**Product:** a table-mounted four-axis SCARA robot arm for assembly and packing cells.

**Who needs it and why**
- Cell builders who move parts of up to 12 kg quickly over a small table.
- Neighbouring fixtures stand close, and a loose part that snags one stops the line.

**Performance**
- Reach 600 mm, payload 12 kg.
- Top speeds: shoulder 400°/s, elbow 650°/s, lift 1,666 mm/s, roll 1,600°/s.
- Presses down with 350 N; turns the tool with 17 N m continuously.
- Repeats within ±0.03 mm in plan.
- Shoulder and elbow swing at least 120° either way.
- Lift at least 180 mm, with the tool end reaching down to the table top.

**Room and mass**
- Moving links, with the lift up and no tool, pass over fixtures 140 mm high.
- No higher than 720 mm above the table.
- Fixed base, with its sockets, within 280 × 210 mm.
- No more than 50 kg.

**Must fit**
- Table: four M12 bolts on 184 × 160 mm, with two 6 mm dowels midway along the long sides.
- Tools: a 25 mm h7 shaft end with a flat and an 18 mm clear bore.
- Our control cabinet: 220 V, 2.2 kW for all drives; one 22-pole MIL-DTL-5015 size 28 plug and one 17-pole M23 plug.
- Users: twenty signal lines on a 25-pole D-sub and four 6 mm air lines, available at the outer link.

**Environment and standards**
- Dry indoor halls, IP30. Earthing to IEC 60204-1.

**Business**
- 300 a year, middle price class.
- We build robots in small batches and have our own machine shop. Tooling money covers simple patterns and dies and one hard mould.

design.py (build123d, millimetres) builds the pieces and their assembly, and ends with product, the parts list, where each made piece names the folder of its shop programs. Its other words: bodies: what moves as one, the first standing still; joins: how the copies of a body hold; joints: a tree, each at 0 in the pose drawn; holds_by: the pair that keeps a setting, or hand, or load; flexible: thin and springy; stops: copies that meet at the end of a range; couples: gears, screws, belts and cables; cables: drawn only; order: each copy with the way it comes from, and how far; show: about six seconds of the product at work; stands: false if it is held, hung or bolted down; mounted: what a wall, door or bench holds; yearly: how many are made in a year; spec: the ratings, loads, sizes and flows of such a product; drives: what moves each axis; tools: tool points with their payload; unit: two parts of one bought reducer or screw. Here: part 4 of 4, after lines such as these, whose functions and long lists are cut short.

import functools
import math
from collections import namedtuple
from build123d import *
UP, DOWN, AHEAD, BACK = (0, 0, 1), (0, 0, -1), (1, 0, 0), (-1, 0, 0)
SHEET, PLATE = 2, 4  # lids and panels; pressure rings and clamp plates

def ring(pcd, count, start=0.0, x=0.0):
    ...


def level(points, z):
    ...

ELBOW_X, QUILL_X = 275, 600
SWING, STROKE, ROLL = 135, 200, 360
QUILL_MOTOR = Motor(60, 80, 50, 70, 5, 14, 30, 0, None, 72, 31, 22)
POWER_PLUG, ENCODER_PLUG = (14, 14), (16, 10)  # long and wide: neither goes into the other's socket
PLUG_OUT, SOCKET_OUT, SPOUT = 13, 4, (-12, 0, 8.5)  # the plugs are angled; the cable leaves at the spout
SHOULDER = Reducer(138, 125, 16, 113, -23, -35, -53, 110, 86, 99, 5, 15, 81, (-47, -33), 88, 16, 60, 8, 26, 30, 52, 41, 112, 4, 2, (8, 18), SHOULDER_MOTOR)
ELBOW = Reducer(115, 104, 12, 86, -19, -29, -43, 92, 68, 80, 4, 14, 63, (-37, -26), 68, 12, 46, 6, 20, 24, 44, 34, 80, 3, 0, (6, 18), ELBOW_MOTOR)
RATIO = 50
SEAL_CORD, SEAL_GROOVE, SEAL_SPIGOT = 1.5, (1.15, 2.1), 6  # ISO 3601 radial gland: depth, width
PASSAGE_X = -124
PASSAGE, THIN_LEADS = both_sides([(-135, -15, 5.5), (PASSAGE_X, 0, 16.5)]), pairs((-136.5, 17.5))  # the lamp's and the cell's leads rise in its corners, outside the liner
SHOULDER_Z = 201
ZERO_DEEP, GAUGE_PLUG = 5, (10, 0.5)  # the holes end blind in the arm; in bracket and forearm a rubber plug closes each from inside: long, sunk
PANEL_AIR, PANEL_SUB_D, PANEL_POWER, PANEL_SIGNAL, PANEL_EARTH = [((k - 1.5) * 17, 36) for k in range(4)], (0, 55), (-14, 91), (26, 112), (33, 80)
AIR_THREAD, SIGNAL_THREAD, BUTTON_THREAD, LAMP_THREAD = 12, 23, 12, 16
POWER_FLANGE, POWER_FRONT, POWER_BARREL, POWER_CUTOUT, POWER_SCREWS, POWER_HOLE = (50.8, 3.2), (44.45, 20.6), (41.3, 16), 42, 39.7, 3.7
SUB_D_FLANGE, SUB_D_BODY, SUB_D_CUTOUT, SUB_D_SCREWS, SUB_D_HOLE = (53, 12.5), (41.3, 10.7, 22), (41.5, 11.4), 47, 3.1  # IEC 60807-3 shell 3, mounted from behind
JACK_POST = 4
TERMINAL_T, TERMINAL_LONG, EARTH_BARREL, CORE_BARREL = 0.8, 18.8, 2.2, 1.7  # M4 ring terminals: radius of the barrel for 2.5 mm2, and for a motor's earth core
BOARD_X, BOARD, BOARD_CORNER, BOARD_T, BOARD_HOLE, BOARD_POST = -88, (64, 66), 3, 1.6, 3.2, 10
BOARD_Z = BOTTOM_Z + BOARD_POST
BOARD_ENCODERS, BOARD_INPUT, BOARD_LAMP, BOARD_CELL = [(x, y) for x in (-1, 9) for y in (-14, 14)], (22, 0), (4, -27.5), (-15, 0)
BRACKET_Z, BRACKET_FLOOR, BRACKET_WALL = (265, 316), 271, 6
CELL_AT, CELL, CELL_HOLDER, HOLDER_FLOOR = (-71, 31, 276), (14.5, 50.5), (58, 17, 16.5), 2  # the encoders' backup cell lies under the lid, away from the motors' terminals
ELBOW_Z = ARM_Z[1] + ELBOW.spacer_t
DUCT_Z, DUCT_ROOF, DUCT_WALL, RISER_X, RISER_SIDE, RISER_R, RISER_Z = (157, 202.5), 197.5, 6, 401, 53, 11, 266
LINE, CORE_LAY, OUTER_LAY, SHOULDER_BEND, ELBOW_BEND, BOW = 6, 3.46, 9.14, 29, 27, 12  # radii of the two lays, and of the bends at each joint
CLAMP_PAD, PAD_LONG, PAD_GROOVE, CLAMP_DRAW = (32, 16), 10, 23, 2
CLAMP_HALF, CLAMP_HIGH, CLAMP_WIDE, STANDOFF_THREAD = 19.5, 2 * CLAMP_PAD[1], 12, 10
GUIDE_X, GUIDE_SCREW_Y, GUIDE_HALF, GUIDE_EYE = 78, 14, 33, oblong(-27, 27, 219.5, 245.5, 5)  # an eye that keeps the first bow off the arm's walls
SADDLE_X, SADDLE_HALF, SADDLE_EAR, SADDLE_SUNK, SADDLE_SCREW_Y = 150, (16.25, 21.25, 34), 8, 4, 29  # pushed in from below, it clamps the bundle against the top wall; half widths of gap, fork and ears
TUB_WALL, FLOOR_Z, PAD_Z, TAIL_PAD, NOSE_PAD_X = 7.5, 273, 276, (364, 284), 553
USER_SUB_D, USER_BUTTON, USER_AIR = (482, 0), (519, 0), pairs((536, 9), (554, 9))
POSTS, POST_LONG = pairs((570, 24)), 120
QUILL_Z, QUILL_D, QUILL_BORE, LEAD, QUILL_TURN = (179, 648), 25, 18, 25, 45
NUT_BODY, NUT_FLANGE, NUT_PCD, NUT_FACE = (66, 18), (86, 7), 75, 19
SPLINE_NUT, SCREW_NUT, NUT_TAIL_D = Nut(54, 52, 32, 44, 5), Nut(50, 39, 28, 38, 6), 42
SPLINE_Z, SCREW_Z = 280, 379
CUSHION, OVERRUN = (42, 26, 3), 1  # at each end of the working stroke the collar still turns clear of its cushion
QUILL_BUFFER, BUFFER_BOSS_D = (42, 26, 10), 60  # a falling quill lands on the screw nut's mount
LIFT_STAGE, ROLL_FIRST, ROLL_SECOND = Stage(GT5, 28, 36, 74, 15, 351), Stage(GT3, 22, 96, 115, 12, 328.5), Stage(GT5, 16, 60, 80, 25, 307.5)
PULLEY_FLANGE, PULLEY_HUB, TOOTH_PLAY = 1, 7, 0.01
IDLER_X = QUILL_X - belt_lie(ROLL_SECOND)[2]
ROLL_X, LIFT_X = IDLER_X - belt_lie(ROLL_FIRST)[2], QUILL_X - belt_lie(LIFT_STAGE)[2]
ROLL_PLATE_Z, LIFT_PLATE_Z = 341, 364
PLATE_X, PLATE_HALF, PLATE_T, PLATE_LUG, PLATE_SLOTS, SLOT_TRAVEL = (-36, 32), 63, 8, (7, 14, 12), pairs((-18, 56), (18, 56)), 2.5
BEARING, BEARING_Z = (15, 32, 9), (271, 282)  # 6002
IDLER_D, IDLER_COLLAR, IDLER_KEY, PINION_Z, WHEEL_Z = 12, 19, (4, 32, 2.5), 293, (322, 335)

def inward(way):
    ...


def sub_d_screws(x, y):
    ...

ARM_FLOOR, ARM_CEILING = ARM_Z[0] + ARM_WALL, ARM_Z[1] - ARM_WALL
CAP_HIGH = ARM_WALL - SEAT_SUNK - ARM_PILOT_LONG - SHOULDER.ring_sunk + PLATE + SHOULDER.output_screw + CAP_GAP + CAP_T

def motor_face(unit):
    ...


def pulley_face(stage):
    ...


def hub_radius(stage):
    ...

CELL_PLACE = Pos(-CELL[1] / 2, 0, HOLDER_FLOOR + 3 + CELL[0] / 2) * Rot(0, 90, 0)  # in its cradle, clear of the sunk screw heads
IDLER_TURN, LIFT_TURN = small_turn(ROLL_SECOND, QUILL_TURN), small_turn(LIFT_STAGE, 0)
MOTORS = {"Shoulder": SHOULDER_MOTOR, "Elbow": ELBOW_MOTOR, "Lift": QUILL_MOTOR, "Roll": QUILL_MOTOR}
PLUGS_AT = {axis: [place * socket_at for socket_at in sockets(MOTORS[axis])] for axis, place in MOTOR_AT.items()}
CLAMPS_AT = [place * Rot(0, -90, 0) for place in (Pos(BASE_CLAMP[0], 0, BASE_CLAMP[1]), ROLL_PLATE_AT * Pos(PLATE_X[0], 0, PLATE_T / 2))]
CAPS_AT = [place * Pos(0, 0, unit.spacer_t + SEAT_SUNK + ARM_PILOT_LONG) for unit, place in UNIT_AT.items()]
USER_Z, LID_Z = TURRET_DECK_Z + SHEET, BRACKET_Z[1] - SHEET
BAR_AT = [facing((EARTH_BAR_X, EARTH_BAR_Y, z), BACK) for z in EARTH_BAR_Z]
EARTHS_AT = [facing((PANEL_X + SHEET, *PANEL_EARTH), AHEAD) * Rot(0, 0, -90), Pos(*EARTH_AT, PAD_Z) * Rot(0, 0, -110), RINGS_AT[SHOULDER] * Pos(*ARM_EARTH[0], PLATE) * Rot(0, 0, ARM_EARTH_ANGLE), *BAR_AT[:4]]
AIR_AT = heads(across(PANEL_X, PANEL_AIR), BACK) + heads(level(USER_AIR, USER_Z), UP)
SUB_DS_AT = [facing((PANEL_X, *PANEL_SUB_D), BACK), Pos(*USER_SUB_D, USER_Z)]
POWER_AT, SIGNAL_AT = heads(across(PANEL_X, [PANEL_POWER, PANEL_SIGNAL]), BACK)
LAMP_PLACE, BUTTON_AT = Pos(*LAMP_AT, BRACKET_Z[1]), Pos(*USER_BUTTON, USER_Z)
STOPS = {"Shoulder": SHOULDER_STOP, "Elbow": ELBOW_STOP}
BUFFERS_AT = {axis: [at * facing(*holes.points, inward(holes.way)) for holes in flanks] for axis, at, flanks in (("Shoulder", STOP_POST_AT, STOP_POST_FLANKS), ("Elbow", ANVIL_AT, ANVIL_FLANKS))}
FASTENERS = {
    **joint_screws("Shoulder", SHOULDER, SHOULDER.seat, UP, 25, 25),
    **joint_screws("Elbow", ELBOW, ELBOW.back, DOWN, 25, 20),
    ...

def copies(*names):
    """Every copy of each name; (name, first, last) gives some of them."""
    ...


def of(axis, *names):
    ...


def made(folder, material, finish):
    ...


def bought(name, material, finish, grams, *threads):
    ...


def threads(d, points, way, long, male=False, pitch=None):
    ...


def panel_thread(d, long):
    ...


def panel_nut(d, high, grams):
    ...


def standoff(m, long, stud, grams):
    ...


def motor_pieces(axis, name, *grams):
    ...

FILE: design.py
def joint_pieces(axis, unit, size, torque, *grams):
    name, key, washer = f"strain wave reducer unit {size}, high torque, {RATIO} to 1, {torque} N m, with crossed roller bearing and a dowel hole in its output", unit.motor.key, unit.motor.end_screw
    taps = {"circular spline": [threads(unit.adapter_screw, level(ring(unit.adapter_pcd, 8, 22.5), unit.long), UP, 11.5)], "outer ring": [], "inner ring": [threads(unit.output_screw, level(ring(unit.output_pcd, 8, 22.5), 0), DOWN, unit.output_t - 1.5)],
            "flexspline": [], "wave generator": [threads(4, level(ring(unit.hub_pcd, 4, 45), unit.teeth[0]), UP, 9)]}
    return {**{f"{axis} {part}": bought(name, "steel", "polished steel", weight, *tapped) for (part, tapped), weight in zip(taps.items(), grams)},
            **{f"{axis} {part}": made(f"{axis.lower()}_{part}", "steel C45", finish) for part, finish in (("adapter", "blackened steel"), ("hub", "blackened steel"), ("spacer", "nickel"))},
            f"{axis} pressure ring": made(f"{axis.lower()}_pressure_ring", "steel C45", "zinc steel"),
            **{f"{axis} {part} seal": bought(f"O-ring {int(bore - 2 * SEAL_GROOVE[0])} x {SEAL_CORD}, NBR", "rubber NBR", "black rubber", 0.4) for part, bore in (("adapter", unit.seal), ("spacer", unit.bore))},
            f"{axis} motor seal": bought(f"O-ring {unit.motor.pilot} x {SEAL_CORD}, NBR", "rubber NBR", "black rubber", 0.4),
            f"{axis} key": bought(f"parallel key DIN6885 A {key[0]} x {key[0]} x {key[1]}", "steel", "steel", round(key[0] ** 2 * key[1] * 0.0075, 1)),
            f"{axis} end washer": bought(f"washer DIN 440 M{washer}", "steel", "zinc steel", washer - 1)}


def urethane_ring(d, bore, high, grams):
    return bought(f"urethane ring {d} x {bore} x {high}, 90 Shore A", "rubber", "black rubber", grams)


def small_pulley(stage, bore, grams):
    z = pulley_face(stage) / 2 + PULLEY_FLANGE + PULLEY_HUB / 2
    taps = [threads(4, [(way[0] * hub_radius(stage), way[1] * hub_radius(stage), z)], inward(way), hub_radius(stage) - bore / 2) for way in (AHEAD, (0, 1, 0)) if stage is not ROLL_SECOND]
    return bought(f"timing pulley {stage.tooth.pitch}GT, {stage.small} teeth, for a belt of {stage.wide}, flanged, bore {bore}", "aluminium", "aluminium", grams, *taps)


def belt(stage, grams):
    return bought(f"timing belt {stage.tooth.pitch}GT, {stage.wide} wide, endless, {stage.belt * stage.tooth.pitch} long", "rubber CR", "black rubber", grams)


# ---- Harness ----

def way_point(body, point, way):
    return [body, [round(v, 2) for v in point], [round(v, 4) for v in Vector(*way).normalized()]]


def bend(body, corner, before, after, r=20):
    """The two ends of a quarter bend round a corner."""
    return [way_point(body, Vector(*corner) - Vector(*before).normalized() * r, before), way_point(body, Vector(*corner) + Vector(*after).normalized() * r, after)]


def u_turn(body, start, end, way):
    """The apex of a half bend from start, where it leaves along way, to end."""
    start, end = Vector(*start), Vector(*end)
    across = end - start - Vector(*way) * (end - start).dot(Vector(*way))
    return way_point(body, (start + end) / 2 + Vector(*way) * across.length / 2, across)


def on_piece(body, place, point, way):
    at = (place * Pos(*point)).position
    return way_point(body, at, (place * Pos(*point) * Pos(*way)).position - at)


def clamped(body, place):
    return [(body, place.position.X - CLAMP_HIGH / 2, 0, place.position.Z + side * CLAMP_WIDE / 2, UP) for side in (-1, 1)]


# In the arm the bundle runs midway between each cap and the wall opposite.
SHOULDER_LINE_Z, ELBOW_LINE_Z = (((place * Pos(0, 0, CAP_HIGH)).position.Z + wall) / 2 for place, wall in zip(CAPS_AT, (ARM_CEILING, ARM_FLOOR)))
GUIDE_LINE_Z, SADDLE_LINE_Z = (GUIDE_EYE[0][1] + GUIDE_EYE[2][1]) / 2, ARM_CEILING - CLAMP_HIGH / 2
BRACKET_LINE_Z, DUCT_LINE_Z = SHOULDER_LINE_Z + 2 * SHOULDER_BEND, ELBOW_LINE_Z - 2 * ELBOW_BEND
TO_SADDLE = [*clamped("base", CLAMPS_AT[0]), ("base", PASSAGE_X, 0, BRACKET_LINE_Z - SHOULDER_BEND, UP), ("base", PASSAGE_X + SHOULDER_BEND, 0, BRACKET_LINE_Z, AHEAD), ("base", -SHOULDER_BEND, 0, BRACKET_LINE_Z, AHEAD),
             ("base", 0, 0, BRACKET_LINE_Z - SHOULDER_BEND, DOWN), ("first arm", SHOULDER_BEND, 0, SHOULDER_LINE_Z, AHEAD), ("first arm", GUIDE_X, -BOW, GUIDE_LINE_Z, AHEAD),
             *[("first arm", SADDLE_X + side * CLAMP_WIDE / 2, 0, SADDLE_LINE_Z, AHEAD) for side in (-1, 1)]]
FROM_SADDLE = [("first arm", (SADDLE_X + ELBOW_X - ELBOW_BEND) / 2, BOW, ELBOW_LINE_Z + 2, AHEAD), ("first arm", ELBOW_X - ELBOW_BEND, 0, ELBOW_LINE_Z, AHEAD), ("first arm", ELBOW_X, 0, DUCT_LINE_Z + ELBOW_BEND, DOWN),
               ("forearm", ELBOW_X + ELBOW_BEND, 0, DUCT_LINE_Z, AHEAD), ("forearm", RISER_X - ELBOW_BEND, 0, DUCT_LINE_Z, AHEAD), ("forearm", RISER_X, 0, DUCT_LINE_Z + ELBOW_BEND, UP), ("forearm", RISER_X, 0, PAD_Z, UP),
               *clamped("forearm", CLAMPS_AT[1])]
TRUNK = TO_SADDLE + FROM_SADDLE
FAN_X, FAN_Z, FLANK_X = 379, TRUNK[-1][3], 410  # behind the roll motor the lines part, and pass it on both flanks
OUTER, CORE_LINES = ring(2 * OUTER_LAY, 9, 10), ring(2 * CORE_LAY, 3, 30)  # places in the bundle, as (rearward, aside) in the clamps of base and forearm
EARTH_LEAD = 3
EARTH_PLACES = [ring(2 * OUTER_LAY + side * EARTH_LEAD, 9, 10)[-1] for side in (-1, 1)]  # both arms' earth leads share the last outer braid; from the saddle on, a filler cord stands in for the first arm's


def in_bundle(place, stations=TRUNK):
    out, aside = place
    return [way_point(body, (x - out * way[2], y + aside, z + out * way[0]), way) for body, x, y, z, way in stations]


def line(place, start, end, finish):
    """One line of the bundle, from the base through both joints into the forearm."""
    return {"d": LINE, "finish": finish, "through": start + in_bundle(place) + end}


def from_panel(place, deep):
    """Out of the back of a part in the rear panel, and up."""
    start = on_piece("base", place, (0, 0, -deep), DOWN)
    return [start, way_point("base", Vector(*start[1]) + Vector(20, 0, 20), UP)]


def on_board(point, way=UP):
    return [way_point("base", (BOARD_X + point[0], point[1], BOARD_Z + BOARD_T + 6), way)]


def into_plug(axis, k, body="forearm"):
    return [on_piece(body, PLUGS_AT[axis][k], SPOUT, AHEAD)]


def past_motors(x, y, z):
    """Forward along the cover's wall at height z, and up again at x."""
    return [way_point("forearm", (FLANK_X, y, z), AHEAD)] + bend("forearm", (x, y, z), AHEAD, UP)


def lift_line(k, *rounding):
    x, y, z = into_plug("Lift", k)[0][1]
    return [way_point("forearm", *rounding)] + past_motors(x, y, z - 21) + into_plug("Lift", k)


def air_line(k, place, z):
    x, y = USER_AIR[(2, 0, 1, 3)[k]]
    side = math.copysign(1, y)
    end = [way_point("forearm", (FAN_X - place[0], side * 28, z - 28), (0.15, side * 0.7, 0.7))] + past_motors(x, side * 49, z) + [way_point("forearm", (x, y, z + 74), UP), way_point("forearm", (x, y, USER_Z - 16), UP)]
    return line(place, from_panel(AIR_AT[k], 16), end, "blue plastic")


def hanging(place, x, y):
    """Above the forearm's clamp a line turns over, to hang at (x, y)."""
    return [u_turn("forearm", in_bundle(place)[-1][1], (x, y, FAN_Z), UP), way_point("forearm", (x, y, FAN_Z), DOWN)]


def from_power(y, z):
    """Out of the power connector's back, so far from its middle, and up."""
    return from_panel(POWER_AT * Pos(y, -z), POWER_BARREL[1])


def from_terminal(body, place, barrel=EARTH_BARREL, way=AHEAD):
    return on_piece(body, place, (TERMINAL_LONG, 0, barrel), way)


def from_bar(k, toward, r=10, barrel=EARTH_BARREL):
    """Out of a terminal on the earth bar, and round a quarter bend."""
    start = from_terminal("base", BAR_AT[k], barrel)
    return [start, bend("base", Vector(*start[1]) + Vector(*start[2]) * r, start[2], toward, r)[1]]


def earth_leads(motor_ways):
    """Each has a terminal and a screw of its own on the base's earth bar."""
    lead = lambda points, d=EARTH_LEAD: {"d": d, "finish": "yellow plastic", "through": points}
    stud, forearm, arm = (from_terminal(body, place, way=BACK) for body, place in zip(("base", "forearm", "first arm"), EARTHS_AT))
    to_panel, (inner, outer), slant, beside = from_terminal("base", BAR_AT[0]), EARTH_PLACES, (-0.7, 0, 0.7), -GUIDE_HALF - 8
    (bar_x, _, bar_z), (stud_x, stud_y, _) = to_panel[1], stud[1]
    arm_lead, turned = in_bundle(outer, TO_SADDLE), (SADDLE_X + CLAMP_WIDE / 2, beside, SADDLE_LINE_Z)
    drop = bend("forearm", Vector(*forearm[1]) - Vector(*forearm[2]) * 9, DOWN, forearm[2], 9)
    return [lead([to_panel, *bend("base", (bar_x, stud_y, bar_z), (0, 1, 0), BACK, 12), way_point("base", (stud_x + 10, stud_y, bar_z - 3), BACK), stud]),
            lead(from_bar(1, slant) + in_bundle(inner, TO_SADDLE) + in_bundle(outer, FROM_SADDLE) + hanging(outer, 362, -46) + drop),
            lead(from_bar(2, slant) + arm_lead + [u_turn("first arm", arm_lead[-1][1], turned, AHEAD), way_point("first arm", turned, BACK), way_point("first arm", (GUIDE_X, beside, ARM_FLOOR + EARTH_LEAD), BACK), arm]),
            lead(from_bar(3, BACK) + [on_piece("base", POWER_AT, (0, 0, -POWER_BARREL[1]), UP)]),
            *[lead(from_bar(k, AHEAD if way[0][2][0] else BACK, 7, CORE_BARREL) + way, 2) for k, way in enumerate(motor_ways, 4)]]  # each motor's earth core joins its orange line, and runs inside it to the plug


def thin_lead(plug, k, *end):
    """From the board past the clamp, and up a corner of the column's passage."""
    x, y = THIN_LEADS[k]
    side = math.copysign(1, y)
    rise = [way_point("base", (x + 34, side * 28, 52), (-0.4, 0, 1)), way_point("base", (x + 12, side * 30, 112), (-0.3, 0, 1)), way_point("base", (x + 2, side * 24.5, 137), (-0.1, -side * 0.55, 0.85)), way_point("base", (x, y, 155), UP), way_point("base", (x, y, BRACKET_FLOOR), UP)]
    return {"d": 3, "finish": "black rubber", "through": on_board(plug) + rise + list(end)}


def cables():  # behind the rear panel, the lamp and the user plate each lead has a service loop, which isn't drawn
    power, encoder, signal = "orange rubber", "green rubber", "grey rubber"
    elbow_power, elbow_loop = into_plug("Elbow", 0), hanging(OUTER[3], FAN_X - 4, 45)
    shoulder_power, shoulder_encoder = (into_plug("Shoulder", k, "base") for k in range(2))
    plug_x, _, plug_z = shoulder_power[0][1]
    loop = (plug_x - 31, -19, 48), (plug_x, 0, 48)
    socket_x, socket_z = USER_SUB_D[0] - SUB_D_BODY[0] / 2, USER_Z - 18
    holder_end = Vector(*CELL_AT) + Vector(-CELL_HOLDER[0] / 2, 0, CELL_PLACE.position.Z)
    to_lift, to_roll, to_elbow = from_power(3, -12), from_power(9, -8), from_power(15, -4)
    to_shoulder = [on_piece("base", POWER_AT, (0, -10, -POWER_BARREL[1]), DOWN), *bend("base", (plug_x, 0, plug_z + 21), AHEAD, DOWN)]
    motor_lines = [line(OUTER[3], to_elbow, [*elbow_loop, u_turn("forearm", elbow_loop[1][1], elbow_power[0][1], DOWN), *elbow_power], power),
                   line(OUTER[4], to_roll, into_plug("Roll", 0), power), line(OUTER[5], to_lift, lift_line(0, (FAN_X + 9, -24, 376), (0.35, -0.8, 0.5)), power)]
    return [*motor_lines, line(OUTER[0], on_board(BOARD_ENCODERS[1]), [way_point("forearm", (345, 0, 388), (-0.8, 0, 0.6))] + into_plug("Elbow", 1), encoder),
            line(OUTER[6], on_board(BOARD_ENCODERS[0]), lift_line(1, (FAN_X + 4, -36, 428), UP), encoder),
            line(CORE_LINES[1], on_board(BOARD_ENCODERS[3]), [way_point("forearm", (FAN_X - 2, 2, 400), UP)] + into_plug("Roll", 1), encoder),
            line(CORE_LINES[0], from_panel(SUB_DS_AT[0], SUB_D_BODY[2]), [*bend("forearm", (FAN_X - 8, 0, socket_z), UP, AHEAD), way_point("forearm", (socket_x, 0, socket_z), AHEAD)], signal),
            air_line(0, OUTER[7], 422), air_line(1, CORE_LINES[2], 430), air_line(2, OUTER[1], 430), air_line(3, OUTER[2], 422),
            {"d": LINE, "finish": power, "through": to_shoulder + shoulder_power},
            *earth_leads([*[motor["through"][len(to_elbow):] for motor in motor_lines], to_shoulder[1:] + shoulder_power]),
            {"d": LINE, "finish": encoder, "through": on_board(BOARD_ENCODERS[2]) + [way_point("base", loop[0], UP), u_turn("base", *loop, UP), way_point("base", loop[1], DOWN)] + shoulder_encoder},
            {"d": LINE, "finish": signal, "through": [on_piece("base", SIGNAL_AT, (0, 0, -14), DOWN), *bend("base", (BOARD_X + BOARD_INPUT[0], *PANEL_SIGNAL), AHEAD, DOWN)] + on_board(BOARD_INPUT, DOWN)},
            thin_lead(BOARD_LAMP, 0, on_piece("base", LAMP_PLACE, (0, 0, -18), UP)),
            thin_lead(BOARD_CELL, 1, way_point("base", holder_end - Vector(20, 6, 1), (0.7, 0.7, 0.2)), way_point("base", holder_end, AHEAD)),
            {"d": 3, "finish": "black rubber", "through": [on_piece("forearm", BUTTON_AT, (0, 0, -18), DOWN), way_point("forearm", (USER_BUTTON[0] - 10, 0, USER_Z - 27.5), BACK), *bend("forearm", (LIFT_X - 12, -38, USER_Z - 27.5), (0, -1, 0), DOWN, 10),
                                                           on_piece("forearm", PLUGS_AT["Lift"][0], (POWER_PLUG[0] / 2, 0, SPOUT[2]), BACK)]}]


# ---- Order of assembly ----

def put(way, travel, *names):
    return {"put": [name for given in names for name in ([given] if given[0] == "@" else copies(given))], "from": list(way), "travel": travel}


def first(*names):
    return {"put": copies(*names)}


def drive(name, *span, travel=120):
    """Fasteners go in along their own axes, those that are parallel in one step."""
    steps = {}
    for copy in copies((name, *span) if span else name):
        place = FASTENERS[name][1][int(copy.split("-")[1]) - 1]
        way = tuple(round(v, 4) + 0.0 for v in (place * Pos(0, 0, 1)).position - place.position)
        steps.setdefault(way, {"put": [], "from": list(way), "travel": travel})["put"].append(copy)
    return list(steps.values())


def group(name, *steps):
    return {"group": name, "steps": list(steps)}


def joint_steps(axis, output):
    back = inward(output)
    return [group(f"{axis} motor", first(*of(axis, "stator", "encoder", "rotor")), put(AHEAD, 60, f"{axis} key"), put(output, 60, f"{axis} motor seal"), put(output, 60, f"{axis} adapter"), *drive(f"{axis} motor screw", travel=150), put(output, 60, f"{axis} adapter seal")),
            group(f"{axis} output", first(f"{axis} spacer"), put(back, 20, f"{axis} spacer seal")),
            group(f"{axis} drive", first(*of(axis, "circular spline", "outer ring", "inner ring", "flexspline", "wave generator")), put(back, 50, f"{axis} hub"), *drive(f"{axis} hub screw"), put(back, 60, f"@{axis} motor"),
                  *drive(f"{axis} adapter screw", travel=170), put(output, 60, f"{axis} end washer"), *drive(f"{axis} shaft screw"), put(output, 30, f"@{axis} output"))]


def belt_motor_steps(axis, k, *more):
    tensioners = [step for n in (2 * k - 1, 2 * k) for step in (group(f"tensioner {n}", first(("Tension screw", n)), put(AHEAD, 20, ("Tension nut", n))), put(BACK, 30, f"@tensioner {n}"))]
    return [group(f"{axis} motor", first(*of(axis, "stator", "brake", "encoder", "rotor")), put(DOWN, 50, f"{axis} motor pulley"), *drive(f"{axis} set screw", travel=60), put(DOWN, 60, ("Motor plate", k)),
                  *drive(f"{axis} motor screw", travel=150), *tensioners, *more),
            put(UP, 250, f"@{axis} motor"), *drive("Plate washer", 4 * k - 3, 4 * k, travel=200), *drive("Plate screw", 4 * k - 3, 4 * k, travel=200)]


def buffer_steps(axis):
    first_screw = 2 * list(STOPS).index(axis)
    ways = [[round(v, 4) + 0.0 for v in (place * Pos(0, 0, 1)).position - place.position] for place in BUFFERS_AT[axis]]
    return [step for k, way in enumerate(ways, 1) for step in (put(way, 30, (f"{axis} buffer", k)), *drive("Buffer screw", first_screw + k, travel=30))]


def clamp_steps(k):
    """Both plate clamps are closed from the rear."""
    return [put(BACK, 60, ("Clamp post", 2 * k - 1, 2 * k), ("Clamp pad", 2 * k - 1)), group(f"clamp {k}", first(("Clamp plate", k)), put(AHEAD, 20, ("Clamp pad", 2 * k))), put(BACK, 80, f"@clamp {k}"), *drive("Clamp screw", 2 * k - 1, 2 * k)]


def earth_steps(way, low, high):
    """The lock washers and screws of the terminals with those numbers."""
    return [put(way, 120, ("Earth washer", low, high)), *drive("Earth screw", low - 1, high - 1)]


def plug_steps(axis, rise):
    """Each plug is brought along its motor and pushed into its socket."""
    way, k = (PLUGS_AT[axis][0] * Pos(0, 0, 6)).position - PLUGS_AT[axis][0].position, list(MOTORS).index(axis) + 1
    return {"put": copies(("Motor plug", k), ("Encoder plug", k)), "path": [[round(v, 3) + 0.0 for v in way], [0, 0, rise]]}


def sheet_steps(sheet, out, k, *parts):
    """A panel or plate is fitted out on the bench: its parts go in from outside, their nuts and the D-sub from behind."""
    air = (4 * k - 3, 4 * k)
    return [first(sheet), put(out, 40, ("Air fitting", *air), *parts), put(inward(out), 40, ("Air fitting nut", *air), ("User socket", k)), put(out, 30, ("Jack post", 2 * k - 1, 2 * k))]


def collar_steps(k, end):  # the collar is pushed past the groove while the ring goes in, then back over the ring; it is shown in its place
    return [put(end, 60, ("Collar", k)), put(end, 60, ("Snap ring", k)), *drive("Collar screw", k)]


ORDER = [
    first("Base"), *joint_steps("Shoulder", UP), put(UP, 260, "@Shoulder drive"), *drive("Shoulder flange screw"), plug_steps("Shoulder", -120),
    put(UP, 100, "Shoulder stop post"), *drive("Stop post screw"), *buffer_steps("Shoulder"), put(UP, 120, "Column liner"), *drive("Column dowel"),
    group("arm", first("First arm"), put(DOWN, 30, "Shoulder dowel"), put(UP, 30, "Elbow dowel"), {"put": copies("Cable guide"), "path": [[0, 0, -0.3], [-150, 0, 0]]}, *drive("Guide screw"), put(DOWN, 60, ("Clamp pad", 5)),
          put(DOWN, 40, "Shoulder stop dog"), *drive("Shoulder stop bolt"), put(UP, 40, "Elbow stop dog"), *drive("Elbow stop bolt")),
    put(UP, 80, "@arm"), put(UP, 80, "Shoulder pressure ring"), *drive("Shoulder output screw"), {"put": ["Earth terminal-3"], "path": [[0, 0, 20], [-14, 14, 0], [0, 0, 60]]}, *earth_steps(UP, 3, 3),
    put(UP, 80, ("Chafe cap", 1)), *drive("Chafe cap screw", 1), put(UP, 40, ("Cable sleeve", 1)), *drive("Sleeve screw", 1, 4),
    *joint_steps("Elbow", DOWN), group("anvil", first("Elbow anvil"), *buffer_steps("Elbow")),
    group("forearm", first("Forearm frame"), put(DOWN, 40, "@anvil"), *drive("Anvil screw"), put(UP, 120, "@Elbow drive"), *drive("Elbow flange screw", travel=200)),
    put(UP, 60, "@forearm"), put(DOWN, 80, "Elbow pressure ring"), *drive("Elbow output screw", travel=280), put(DOWN, 80, ("Chafe cap", 2)), *drive("Chafe cap screw", 2), put(DOWN, 40, ("Cable sleeve", 2)), *drive("Sleeve screw", 5, 8),
    put(DOWN, 120, "Elbow duct"), *drive("Riser screw"), put(UP, 120, ("Earth terminal", 2)), *earth_steps(UP, 2, 2),
    put(UP, 100, "Shoulder bracket"), *drive("Column screw"), put(UP, 60, "Cell holder"), *drive("Holder screw"),
    put(UP, 160, "Spline nut ring", "Spline nut"), *drive("Nut flange screw", 1, 6), put(UP, 120, "Spline pulley"), *drive("Spline pulley screw"),
    group("idler shaft", first("Idler shaft"), put(DOWN, 40, ("Idler bearing inner ring", 2), ("Idler bearing outer ring", 2)), put(DOWN, 30, "Inner spacer", "Outer spacer"),
          put(DOWN, 20, ("Idler bearing inner ring", 1), ("Idler bearing outer ring", 1)), put(DOWN, 10, "Circlip"),
          put((math.cos(math.radians(IDLER_TURN)), math.sin(math.radians(IDLER_TURN)), 0), 20, "Idler key")),
    group("idler", first("Idler housing"), put(UP, 40, "@idler shaft"), put(UP, 50, "Bearing retainer"), *drive("Retainer screw"), put(UP, 50, "Idler pinion"), *drive("Jack bolt", travel=30)),
    put(UP, 120, "@idler"), {"put": copies("Second roll belt"), "in_place": "threaded"}, *drive("Housing washer"), *drive("Housing screw"),
    put(UP, 80, "Idler wheel"), put(UP, 80, "Idler end washer"), *drive("Idler shaft screw"),
    # Here the harness is drawn in from the forearm, its thin base ends first, while both lids, the arm's ends and all three clamps are still off; it has no step of its own
    *belt_motor_steps("Roll", 1, *clamp_steps(2)), {"put": copies("First roll belt"), "in_place": "threaded"},
    group("saddle", first("Cable saddle"), put(UP, 40, ("Clamp pad", 6))), put(DOWN, 80, "@saddle"), *drive("Saddle screw"), *clamp_steps(1),
    put(BACK, 120, ("Earth terminal", 4, 7), "Motor earth terminal"), *earth_steps(BACK, 4, 11),
    put(BACK, 10, ("Arm end plate", 1)), put(AHEAD, 10, ("Arm end plate", 2)), *drive("End plate screw", travel=20),
    *belt_motor_steps("Lift", 2), {"put": copies("Lift belt"), "in_place": "threaded"}, *drive("Mount dowel", travel=160),
    group("quill", first("Quill", "Screw nut", "Screw nut ring"), put(UP, 300, "Screw nut mount"), *drive("Nut flange screw", 7, 12, travel=230), put(DOWN, 220, "Screw pulley"), *drive("Screw pulley screw", travel=230), put(UP, 240, "Quill buffer")),
    put(UP, 340, "@quill"), *drive("Mount screw", travel=300), put(UP, 260, "Cover post"),
    put(DOWN, 100, "Nose boss"), *drive("Boss screw"), put(DOWN, 60, "Cushion"), *collar_steps(1, DOWN),
    plug_steps("Elbow", 200), plug_steps("Lift", 200), plug_steps("Roll", 200),
    group("bottom", first("Bottom cover"), put(UP, 20, "Board post"), *drive("Board screw", 1, 4), put(UP, 20, "Encoder board"), *drive("Board screw", 5, 8)), put(DOWN, 40, "@bottom"), *drive("Bottom screw"),
    group("panel", *sheet_steps("Rear panel", BACK, 1, "Power connector", "Signal connector"), *drive("Receptacle screw"), *drive("Receptacle nut"), put(AHEAD, 40, "Signal nut", ("Earth terminal", 1)),
          put(AHEAD, 40, ("Earth washer", 1)), *drive("Earth stud"), put(BACK, 40, ("Earth washer", 12)), *drive("Earth nut"), put(AHEAD, 40, "Panel gasket")),
    put(BACK, 40, "@panel"), *drive("Panel screw"),
    put(UP, 60, "Gauge plug", "Backup cell"), group("lid", first("Bracket lid"), put(UP, 30, "Lamp"), put(DOWN, 30, "Lamp nut")), put(UP, 30, "@lid"), *drive("Bracket lid screw"),
    put(DOWN, 20, "Duct liner"), put(DOWN, 20, "Duct lid"), *drive("Duct lid screw"), put(DOWN, 120, "Service plate"), *drive("Service screw"),
    group("cover", first("Cover"), put(UP, 30, "Cover insert")), put(UP, 340, "@cover"), *drive("Cover screw", travel=40), put(UP, 240, "Collar well"),
    group("user plate", *sheet_steps("User plate", UP, 2, "Brake button", "Brake button cap"), put(DOWN, 30, "Button nut")), put(UP, 160, "@user plate"), *drive("User plate screw", travel=150),
    *collar_steps(2, UP)]

SILVER, ALUMINIUM, SHEET_ALUMINIUM, STOP_STEEL = "#b9babd paint", "aluminium 6061-T6", "aluminium 5052-H32", "alloy steel 42CrMo4"
SERVO = "AC servo motor 220 V {} W, 3000 rpm rated, 6000 rpm at most, with shaft seal, absolute encoder"
BRAKED_SERVO = SERVO.format(400) + " and 24 V brake"
# The quill and both its nuts are one matched set. The spline nut's balls lie in retainers: as a pulley has to go between the nuts, it is slid off
# onto its transport tube and screwed in first, and the quill, turned to its match mark, pushes the tube out again.
BALL_SCREW = "ball screw spline 25 x 25, hollow, with two ring grooves, rotary screw nut and rotary spline nut"
BRAKE_BUTTON = "push button M12, momentary, 24 V 2 A, with plug-in lead"
DRIVE_PARTS = ("circular spline", "outer ring", "adapter", "adapter seal", "motor seal", "stator", "encoder", "flange screw", "adapter screw", "motor screw")
OUTPUT_PARTS = ("inner ring", "flexspline", "spacer", "spacer seal", "dowel", "pressure ring", "output screw")
INPUT_PARTS = ("rotor", "key", "hub", "wave generator", "hub screw", "end washer", "shaft screw")


def hinge(name, on, moves, x, z, **more):
    return {"name": name, "type": "hinge", "on": on, "moves": moves, "at": [x, 0, z], "axis": list(UP), **more}


product = {
    "name": "Four-axis SCARA robot, 600 mm, 12 kg",
    "yearly": 300,
    "pieces": {
        "Base": made("base", "cast iron", SILVER),
        "Bottom cover": made("bottom_cover", "steel DC01", "zinc steel"),
        "Rear panel": made("rear_panel", "steel DC01", "zinc steel"),
        "Panel gasket": made("panel_gasket", "rubber NBR", "black rubber"),
        "Encoder board": made("encoder_board", "FR4", "green plastic"),
        "Shoulder bracket": made("shoulder_bracket", "aluminium A356", SILVER),
        "Bracket lid": made("bracket_lid", SHEET_ALUMINIUM, SILVER),
        "Column liner": made("column_liner", "acetal (POM)", "black plastic"),
        "Clamp plate": made("clamp_plate", "steel C45", "zinc steel"),
        "Clamp pad": made("clamp_pad", "rubber NBR", "black rubber"),
        "First arm": made("first_arm", "aluminium 6063-T6", SILVER),
        "Arm end plate": made("arm_end_plate", SHEET_ALUMINIUM, SILVER),
        "Cable sleeve": made("cable_sleeve", "acetal (POM)", "black plastic"),
        "Cable guide": made("cable_guide", "acetal (POM)", "black plastic"),
        "Cable saddle": made("cable_saddle", SHEET_ALUMINIUM, "aluminium"),
        "Chafe cap": made("chafe_cap", "acetal (POM)", "black plastic"),
        **{f"{axis} stop dog": made(f"{axis.lower()}_stop_dog", STOP_STEEL, "zinc steel") for axis in STOPS},
        **{f"{axis} buffer": made(f"{axis.lower()}_buffer", SHEET_ALUMINIUM, "aluminium") for axis in STOPS},
        "Shoulder stop post": made("stop_post", STOP_STEEL, "zinc steel"),
        "Elbow anvil": made("anvil", STOP_STEEL, "zinc steel"),
        "Forearm frame": made("forearm_frame", "aluminium A356", SILVER),
        "Elbow duct": made("elbow_duct", "aluminium A356", SILVER),
        "Duct lid": made("duct_lid", SHEET_ALUMINIUM, SILVER),
        "Duct liner": made("duct_liner", "acetal (POM)", "black plastic"),
        "Service plate": made("service_plate", SHEET_ALUMINIUM, SILVER),
        "Cover": made("cover", "ABS", "white plastic"),
        "Collar well": made("collar_well", "acetal (POM)", "black plastic"),
        "User plate": made("user_plate", SHEET_ALUMINIUM, SILVER),
        "Motor plate": made("motor_plate", ALUMINIUM, "aluminium"),
        "Idler housing": made("idler_housing", ALUMINIUM, "aluminium"),
        "Bearing retainer": made("bearing_retainer", "steel DC01", "zinc steel"),
        "Idler shaft": made("idler_shaft", "steel C45", "steel"),
        "Inner spacer": made("inner_spacer", "steel DC01", "blackened steel"),
        "Outer spacer": made("outer_spacer", "steel DC01", "blackened steel"),
        "Idler wheel": made("idler_wheel", ALUMINIUM, "aluminium"),
        "Spline pulley": made("spline_pulley", ALUMINIUM, "aluminium"),
        "Screw pulley": made("screw_pulley", ALUMINIUM, "aluminium"),
        "Screw nut mount": made("screw_nut_mount", ALUMINIUM, "aluminium"),
        "Nose boss": made("nose_boss", ALUMINIUM, SILVER),
        "Cushion": made("cushion", "rubber NBR", "black rubber"),
        "Collar": made("collar", "stainless steel 303", "polished steel"),
        **joint_pieces("Shoulder", SHOULDER, 32, 99, 1400, 650, 650, 150, 350),
        **joint_pieces("Elbow", ELBOW, 25, 51, 700, 280, 280, 70, 170),
        **motor_pieces("Shoulder", SERVO.format(750), 1450, 630, 150),
        **motor_pieces("Elbow", SERVO.format(600), 1080, 410, 110),
        **motor_pieces("Lift", BRAKED_SERVO, 830, 320, 110, 480),
        **motor_pieces("Roll", BRAKED_SERVO, 830, 320, 110, 480),
        "Motor plug": bought("servo motor power plug, angled and keyed, 4 poles 250 V 18 A and 3 poles for the brake", "PA6", "black plastic", 6),
        "Encoder plug": bought("servo encoder plug, angled and keyed, 7 poles", "PA6", "black plastic", 4),
        "Quill": bought(BALL_SCREW, "steel", "chrome", 860),
        "Screw nut": bought(BALL_SCREW, "steel", "steel", 550, threads(SCREW_NUT.screw, level(ring(SCREW_NUT.pcd, 6), NUT_FACE), DOWN, 12)),
        "Screw nut ring": bought(BALL_SCREW, "steel", "steel", 380),
        "Spline nut": bought(BALL_SCREW, "steel", "steel", 700, threads(SPLINE_NUT.screw, level(ring(SPLINE_NUT.pcd, 6), NUT_FACE), DOWN, 12)),
        "Spline nut ring": bought(BALL_SCREW, "steel", "steel", 330),
        "Lift motor pulley": small_pulley(LIFT_STAGE, QUILL_MOTOR.shaft, 80),
        "Roll motor pulley": small_pulley(ROLL_FIRST, QUILL_MOTOR.shaft, 13),
        "Idler pinion": small_pulley(ROLL_SECOND, IDLER_D, 24),
        "Lift belt": belt(LIFT_STAGE, 22),
        "First roll belt": belt(ROLL_FIRST, 11),
        "Second roll belt": belt(ROLL_SECOND, 40),
        "Idler bearing outer ring": {"bought": "BEARING 6002"},
        "Idler bearing inner ring": {"bought": "BEARING 6002"},
        "Circlip": {**bought("retaining ring DIN 471 15 x 1", "spring steel", "blackened steel", 0.7), "flexible": True},
        "Idler key": bought("parallel key DIN6885 A 4 x 4 x 32", "steel", "steel", 3.9),
        "Idler end washer": bought("washer DIN 440 M5", "steel", "zinc steel", 4),
        "Quill buffer": urethane_ring(*QUILL_BUFFER, 10),
        "Snap ring": {**bought("round wire retaining ring (circlip) DIN 7993 A25, wire 2", "spring steel", "steel", 1.83), "flexible": True},
        "Cover insert": {"bought": "INSERT M4x8"},
        "Cell holder": bought("battery holder 1 x AA, with leads and keyed plug", "PP", "black plastic", 7),
        "Backup cell": bought("primary lithium cell ER14505, AA, 3.6 V", "steel", "purple plastic", 18),
        "Gauge plug": bought(f"round cord 5.33, NBR, {GAUGE_PLUG[0]} long", "rubber NBR", "black rubber", 0.2),
        "Board post": standoff(3, BOARD_POST, 0, 1.6),
        "Clamp post": standoff(3, CLAMP_HIGH - CLAMP_DRAW, 6, 6),
        "Cover post": standoff(4, POST_LONG, 8, 43),
        "Jack post": standoff(3, JACK_POST, 6, 0.9),
        "Lamp": bought("LED dome lamp 5 V 0.1 W, green, M16", "PC", "#19d45a plastic", 14, panel_thread(LAMP_THREAD, 12)),
        "Lamp nut": panel_nut(LAMP_THREAD, 3, 3),
        "Power connector": bought("box receptacle MIL-DTL-5015 MS3102A28-11P, square flange, 500 V: 4 poles of 23 A and 18 of 13 A", "aluminium", "#5b5f45 paint", 95),
        "Signal connector": bought("M23 panel receptacle, 17 poles, 125 V 7 A", "brass", "nickel", 60, panel_thread(SIGNAL_THREAD, 9)),
        "Signal nut": panel_nut(SIGNAL_THREAD, 4, 7),
        "Air fitting": bought("bulkhead push-in union for 6 mm tube, M12", "brass", "nickel", 14, panel_thread(AIR_THREAD, 15)),
        "Air fitting nut": panel_nut(AIR_THREAD, 3, 1.5),
        "User socket": bought("D-sub crimp socket, 25 poles, for rear mounting, with M3 flange nuts and low cap", "PBT-GF30", "nickel", 16, threads(3, level(sub_d_screws(0, 0), -SHEET), DOWN, 4)),
        "Brake button": bought(BRAKE_BUTTON, "stainless steel 304", "stainless steel", 9, panel_thread(BUTTON_THREAD, 12)),
        "Brake button cap": bought(BRAKE_BUTTON, "stainless steel 304", "stainless steel", 1),
        "Button nut": panel_nut(BUTTON_THREAD, 3, 1.5),
        "Earth terminal": bought("ring terminal M4 for 2.5 mm2", "copper", "tin", 1.5),
        "Motor earth terminal": bought("ring terminal M4 for 0.5 to 1.5 mm2", "copper", "tin", 1),
        "Earth washer": bought("serrated lock washer DIN 6798 A 4.3", "spring steel", "zinc steel", 0.14),
        **{name: {"bought": designation, "finish": "steel" if "dowel" in name else "zinc steel"} for name, (designation, _) in FASTENERS.items()},
    },
    "bodies": {
        "base": copies("Base"),
        "shoulder rotor": copies(*of("Shoulder", *INPUT_PARTS)),
        "first arm": copies("First arm", "Arm end plate", "End plate screw", "Cable sleeve", "Sleeve screw", "Chafe cap", "Chafe cap screw", ("Earth terminal", 3), ("Earth washer", 3), ("Earth screw", 2),
                            "Cable guide", "Guide screw", "Cable saddle", "Saddle screw", ("Clamp pad", 5, 6), *of("Shoulder", "stop dog", "stop bolt"), *of("Elbow", "stop dog", "stop bolt"),
                            *of("Shoulder", *OUTPUT_PARTS), *of("Elbow", *OUTPUT_PARTS)),
        "elbow rotor": copies(*of("Elbow", *INPUT_PARTS)),
        "forearm": copies("Forearm frame", "Elbow duct", "Riser screw", "Duct lid", "Duct liner", "Duct lid screw", ("Clamp post", 3, 4), ("Clamp plate", 2), ("Clamp pad", 3, 4), ("Clamp screw", 3, 4), "Service plate", "Service screw",
                          ("Earth terminal", 2), ("Earth washer", 2), ("Earth screw", 1), "Elbow anvil", "Anvil screw", "Elbow buffer", ("Buffer screw", 3, 4),
                          ("Gauge plug", 2), "Cover", "Cover insert", "Cover screw", "Cover post", "Collar well", "User plate", "User plate screw", ("Air fitting", 5, 8), ("Air fitting nut", 5, 8), ("User socket", 2), ("Jack post", 3, 4), "Brake button", "Button nut",
                          *of("Elbow", *DRIVE_PARTS), *of("Lift", "stator", "brake", "encoder", "motor screw", "belt"), *of("Roll", "stator", "brake", "encoder", "motor screw"), ("Motor plug", 2, 4), ("Encoder plug", 2, 4),
                          "Motor plate", "Plate washer", "Plate screw", "Tension screw", "Tension nut", "First roll belt", "Second roll belt", "Idler housing", "Housing washer", "Housing screw", "Jack bolt", "Idler bearing outer ring",
                          "Outer spacer", "Bearing retainer", "Retainer screw", "Spline nut ring", "Screw nut ring", "Nut flange screw", "Screw nut mount", "Mount screw", "Mount dowel", "Nose boss", "Boss screw", "Cushion", "Quill buffer"),
        "lift rotor": copies(*of("Lift", "rotor", "motor pulley", "set screw")),
        "screw nut": copies("Screw nut", "Screw pulley", "Screw pulley screw"),
        "roll rotor": copies(*of("Roll", "rotor", "motor pulley", "set screw")),
        "idler": copies(*of("Idler", "shaft", "bearing inner ring", "key", "pinion", "wheel", "end washer", "shaft screw"), "Inner spacer", "Circlip"),
        "spline nut": copies("Spline nut", "Spline pulley", "Spline pulley screw"),
        "quill": copies("Quill", "Collar", "Collar screw", "Snap ring"),
        "button": copies("Brake button cap"),
    },
    "joins": [*[[collar, "Quill-1", "clamp"] for collar in copies("Collar")], *[[snap, "Quill-1", "snap"] for snap in copies("Snap ring")], ["Cushion-1", "Nose boss-1", "glue"], ["Quill buffer-1", "Screw nut mount-1", "glue"],
              *[[dowel, "Base-1", "press"] for dowel in copies("Column dowel")], *[[dowel, "Forearm frame-1", "press"] for dowel in copies("Mount dowel")], *[[f"{axis} dowel-1", "First arm-1", "press"] for axis in STOPS],
              *[[f"Clamp pad-{k + 1}", holder, "glue"] for k, holder in enumerate(("Base-1", "Clamp plate-1", "Motor plate-1", "Clamp plate-2", "First arm-1", "Cable saddle-1"))],
              *[[inner, "Idler shaft-1", "press"] for inner in copies("Idler bearing inner ring")], ["Circlip-1", "Idler shaft-1", "snap"], ["Cover insert-1", "Cover-1", "press"], ["Backup cell-1", "Cell holder-1", "snap"],
              ["Gauge plug-1", "Shoulder bracket-1", "press"], ["Gauge plug-2", "Forearm frame-1", "press"],
              *[[f"{plug} plug-{k + 1}", f"{axis} {part}-1", "snap"] for k, axis in enumerate(MOTORS) for plug, part in (("Motor", "stator"), ("Encoder", "encoder"))]],

    "joints": [hinge("shoulder", "base", "first arm", 0, SHOULDER_Z, range=[-SWING, SWING]),
               hinge("elbow", "first arm", "forearm", ELBOW_X, ELBOW_Z, range=[-SWING, SWING]),
               hinge("roll", "forearm", "spline nut", QUILL_X, SPLINE_Z, range=[-ROLL, ROLL]),
               {"name": "lift", "type": "slide", "on": "spline nut", "moves": "quill", "at": [QUILL_X, 0, SPLINE_Z], "axis": list(UP), "range": [-STROKE - OVERRUN, OVERRUN]},
               hinge("shoulder rotor", "base", "shoulder rotor", 0, SHOULDER_Z + motor_face(SHOULDER)),
               hinge("elbow rotor", "forearm", "elbow rotor", ELBOW_X, ELBOW_Z - motor_face(ELBOW)),
               hinge("screw nut", "forearm", "screw nut", QUILL_X, SCREW_Z),
               hinge("lift rotor", "forearm", "lift rotor", LIFT_X, LIFT_PLATE_Z + PLATE_T),
               hinge("idler", "forearm", "idler", IDLER_X, BEARING_Z[1]),
               hinge("roll rotor", "forearm", "roll rotor", ROLL_X, ROLL_PLATE_Z + PLATE_T),
               {"name": "brake release", "type": "slide", "on": "forearm", "moves": "button", "at": [*USER_BUTTON, USER_Z], "axis": list(DOWN), "range": [0, 1.5], "holds_by": ["Brake button-1", "Brake button cap-1"]}],  # the button's own spring returns its cap
    "stops": [{"joint": "lift", "at": OVERRUN, "between": ["Collar-1", "Cushion-1"]}, {"joint": "lift", "at": -STROKE - OVERRUN, "between": ["Collar-2", "Quill buffer-1"]}],
    "couples": [{"follows": "shoulder rotor", "drive": "shoulder", "ratio": -RATIO, "between": ["Shoulder wave generator-1", "Shoulder flexspline-1"], "unit": True},
                {"follows": "elbow rotor", "drive": "elbow", "ratio": RATIO, "between": ["Elbow wave generator-1", "Elbow flexspline-1"], "unit": True},
                {"follows": "screw nut", "drive": "lift", "ratio": -360 / LEAD, "between": ["Screw nut-1", "Quill-1"], "unit": True},  # in a roll the lift motor also turns the nut along with the quill, which so keeps its height
                {"follows": "lift rotor", "drive": "screw nut", "ratio": LIFT_STAGE.large / LIFT_STAGE.small, "between": ["Lift motor pulley-1", "Screw pulley-1"], "belt": "Lift belt-1"},
                {"follows": "idler", "drive": "roll", "ratio": ROLL_SECOND.large / ROLL_SECOND.small, "between": ["Idler pinion-1", "Spline pulley-1"], "belt": "Second roll belt-1"},
                {"follows": "roll rotor", "drive": "idler", "ratio": ROLL_FIRST.large / ROLL_FIRST.small, "between": ["Roll motor pulley-1", "Idler wheel-1"], "belt": "First roll belt-1"}],
    # Above 3000 rpm the motors run only for the moment of a move. The controller lets the quill press with the rated force at most,
    # and lowers the lift's acceleration with the payload, so that the reducers' bearings stay within their moment.
    # It pauses after hard moves, so that the drives' average power stays within 2.2 kW.
    "drives": [{"joint": "shoulder", "by": copies("Shoulder stator", "Shoulder rotor"), "rated": 90, "peak": 281, "speed": 400, "brake": False},
               {"joint": "elbow", "by": copies("Elbow stator", "Elbow rotor"), "rated": 51, "peak": 127, "speed": 650, "brake": False},
               {"joint": "lift", "by": copies("Lift stator", "Lift rotor"), "rated": 350, "peak": 1050, "speed": 1666, "brake": True, "with": "roll"},
               {"joint": "roll", "by": copies("Roll stator", "Roll rotor"), "rated": 17, "peak": 25, "speed": 1600, "brake": True}],  # its drive caps the peak, so that the second belt keeps a quarter of its strength in reserve
    "tools": [{"on": "Quill-1", "at": [QUILL_X, 0, QUILL_Z[0]], "payload_kg": 12}],
    # The cabinet holds the drives with their overload protection, the fused supplies and the two-channel stop circuit, which takes the motors' torque away and lets the brakes close.
    # Each line is a loose lay of fine-stranded ETFE single wires (2.2 mm thick at most; the encoder pairs screened) in a braid, made for 360 degrees of twist a metre.
    # Motor rails, 220 V three-phase from one drive each, through the power connector and the orange lines:
    #   shoulder 4.8 A (15 A while it speeds up) on three of the 23 A poles and 4 x 1.5 mm2;
    #   elbow 4 A (7 A), lift 2.8 A (8.4 A) and roll 2.8 A (3.7 A) on nine of the 13 A poles and 4 x 0.75 mm2 each.
    # Brake rail, 24 V 0.3 A a brake, through four more 13 A poles and further cores of 0.25 mm2, three in the lift's line and two in the roll's: two brake outputs, their return,
    #   and a live core to the lift motor's plug, which the release button's two-core black lead joins to the lift brake.
    # Earth (IEC 60204-1): one yellow lead of 2.5 mm2 from the fourth 23 A pole to the earth bar, which is part of the base. The bar has eight screws, each with one terminal and a lock washer:
    #   that lead, a lead of 2.5 mm2 each to the panel's stud, the first arm and the forearm, and the earth core of each orange line, which leaves its braid in the base. No bond depends on the panel.
    # Encoder rail, 5 V 0.6 A, and the four data pairs: signal connector, grey cable, encoder board with its fuse, one green cable to each encoder.
    # Backup rail, 3.6 V 0.2 mA from the lithium cell under the bracket's lid, down a black lead to the board's resistor and diode, and on in the green lines; the cell is changed with the encoder rail on.
    # The lamp takes 20 mA from the encoder rail through its black lead; a contact of the cabinet's motor-power relay closes its return.
    # Twenty user lines (24 V 0.5 A) join the two D-sub sockets, four blue tubes the air fittings.
    "cables": cables(),
    "order": ORDER,
    "show": [{"move": {"shoulder": -70, "elbow": 95, "roll": 90}, "seconds": 1}, {"move": {"lift": -150}, "seconds": 0.5}, {"move": {"lift": 0}, "seconds": 0.5},
             {"move": {"shoulder": 70, "elbow": -80, "roll": -270}, "seconds": 1.6}, {"move": {"lift": -150}, "seconds": 0.5}, {"move": {"roll": -180}, "seconds": 0.4}, {"move": {"lift": 0}, "seconds": 0.5},
             {"move": {"shoulder": 0, "elbow": 0, "roll": 0}, "seconds": 1}],
    "stands": False,
    "mounted": ["Base-1"],
    "spec": {"grams": 45000, "volts": 220, "watts": 2200, "ip": 30,
             "loads": [{"on": "Quill-1", "newtons": 350, "way": list(DOWN)}, {"joint": "shoulder", "newton_metres": 90}, {"joint": "elbow", "newton_metres": 51}, {"joint": "roll", "newton_metres": 17}]},
}
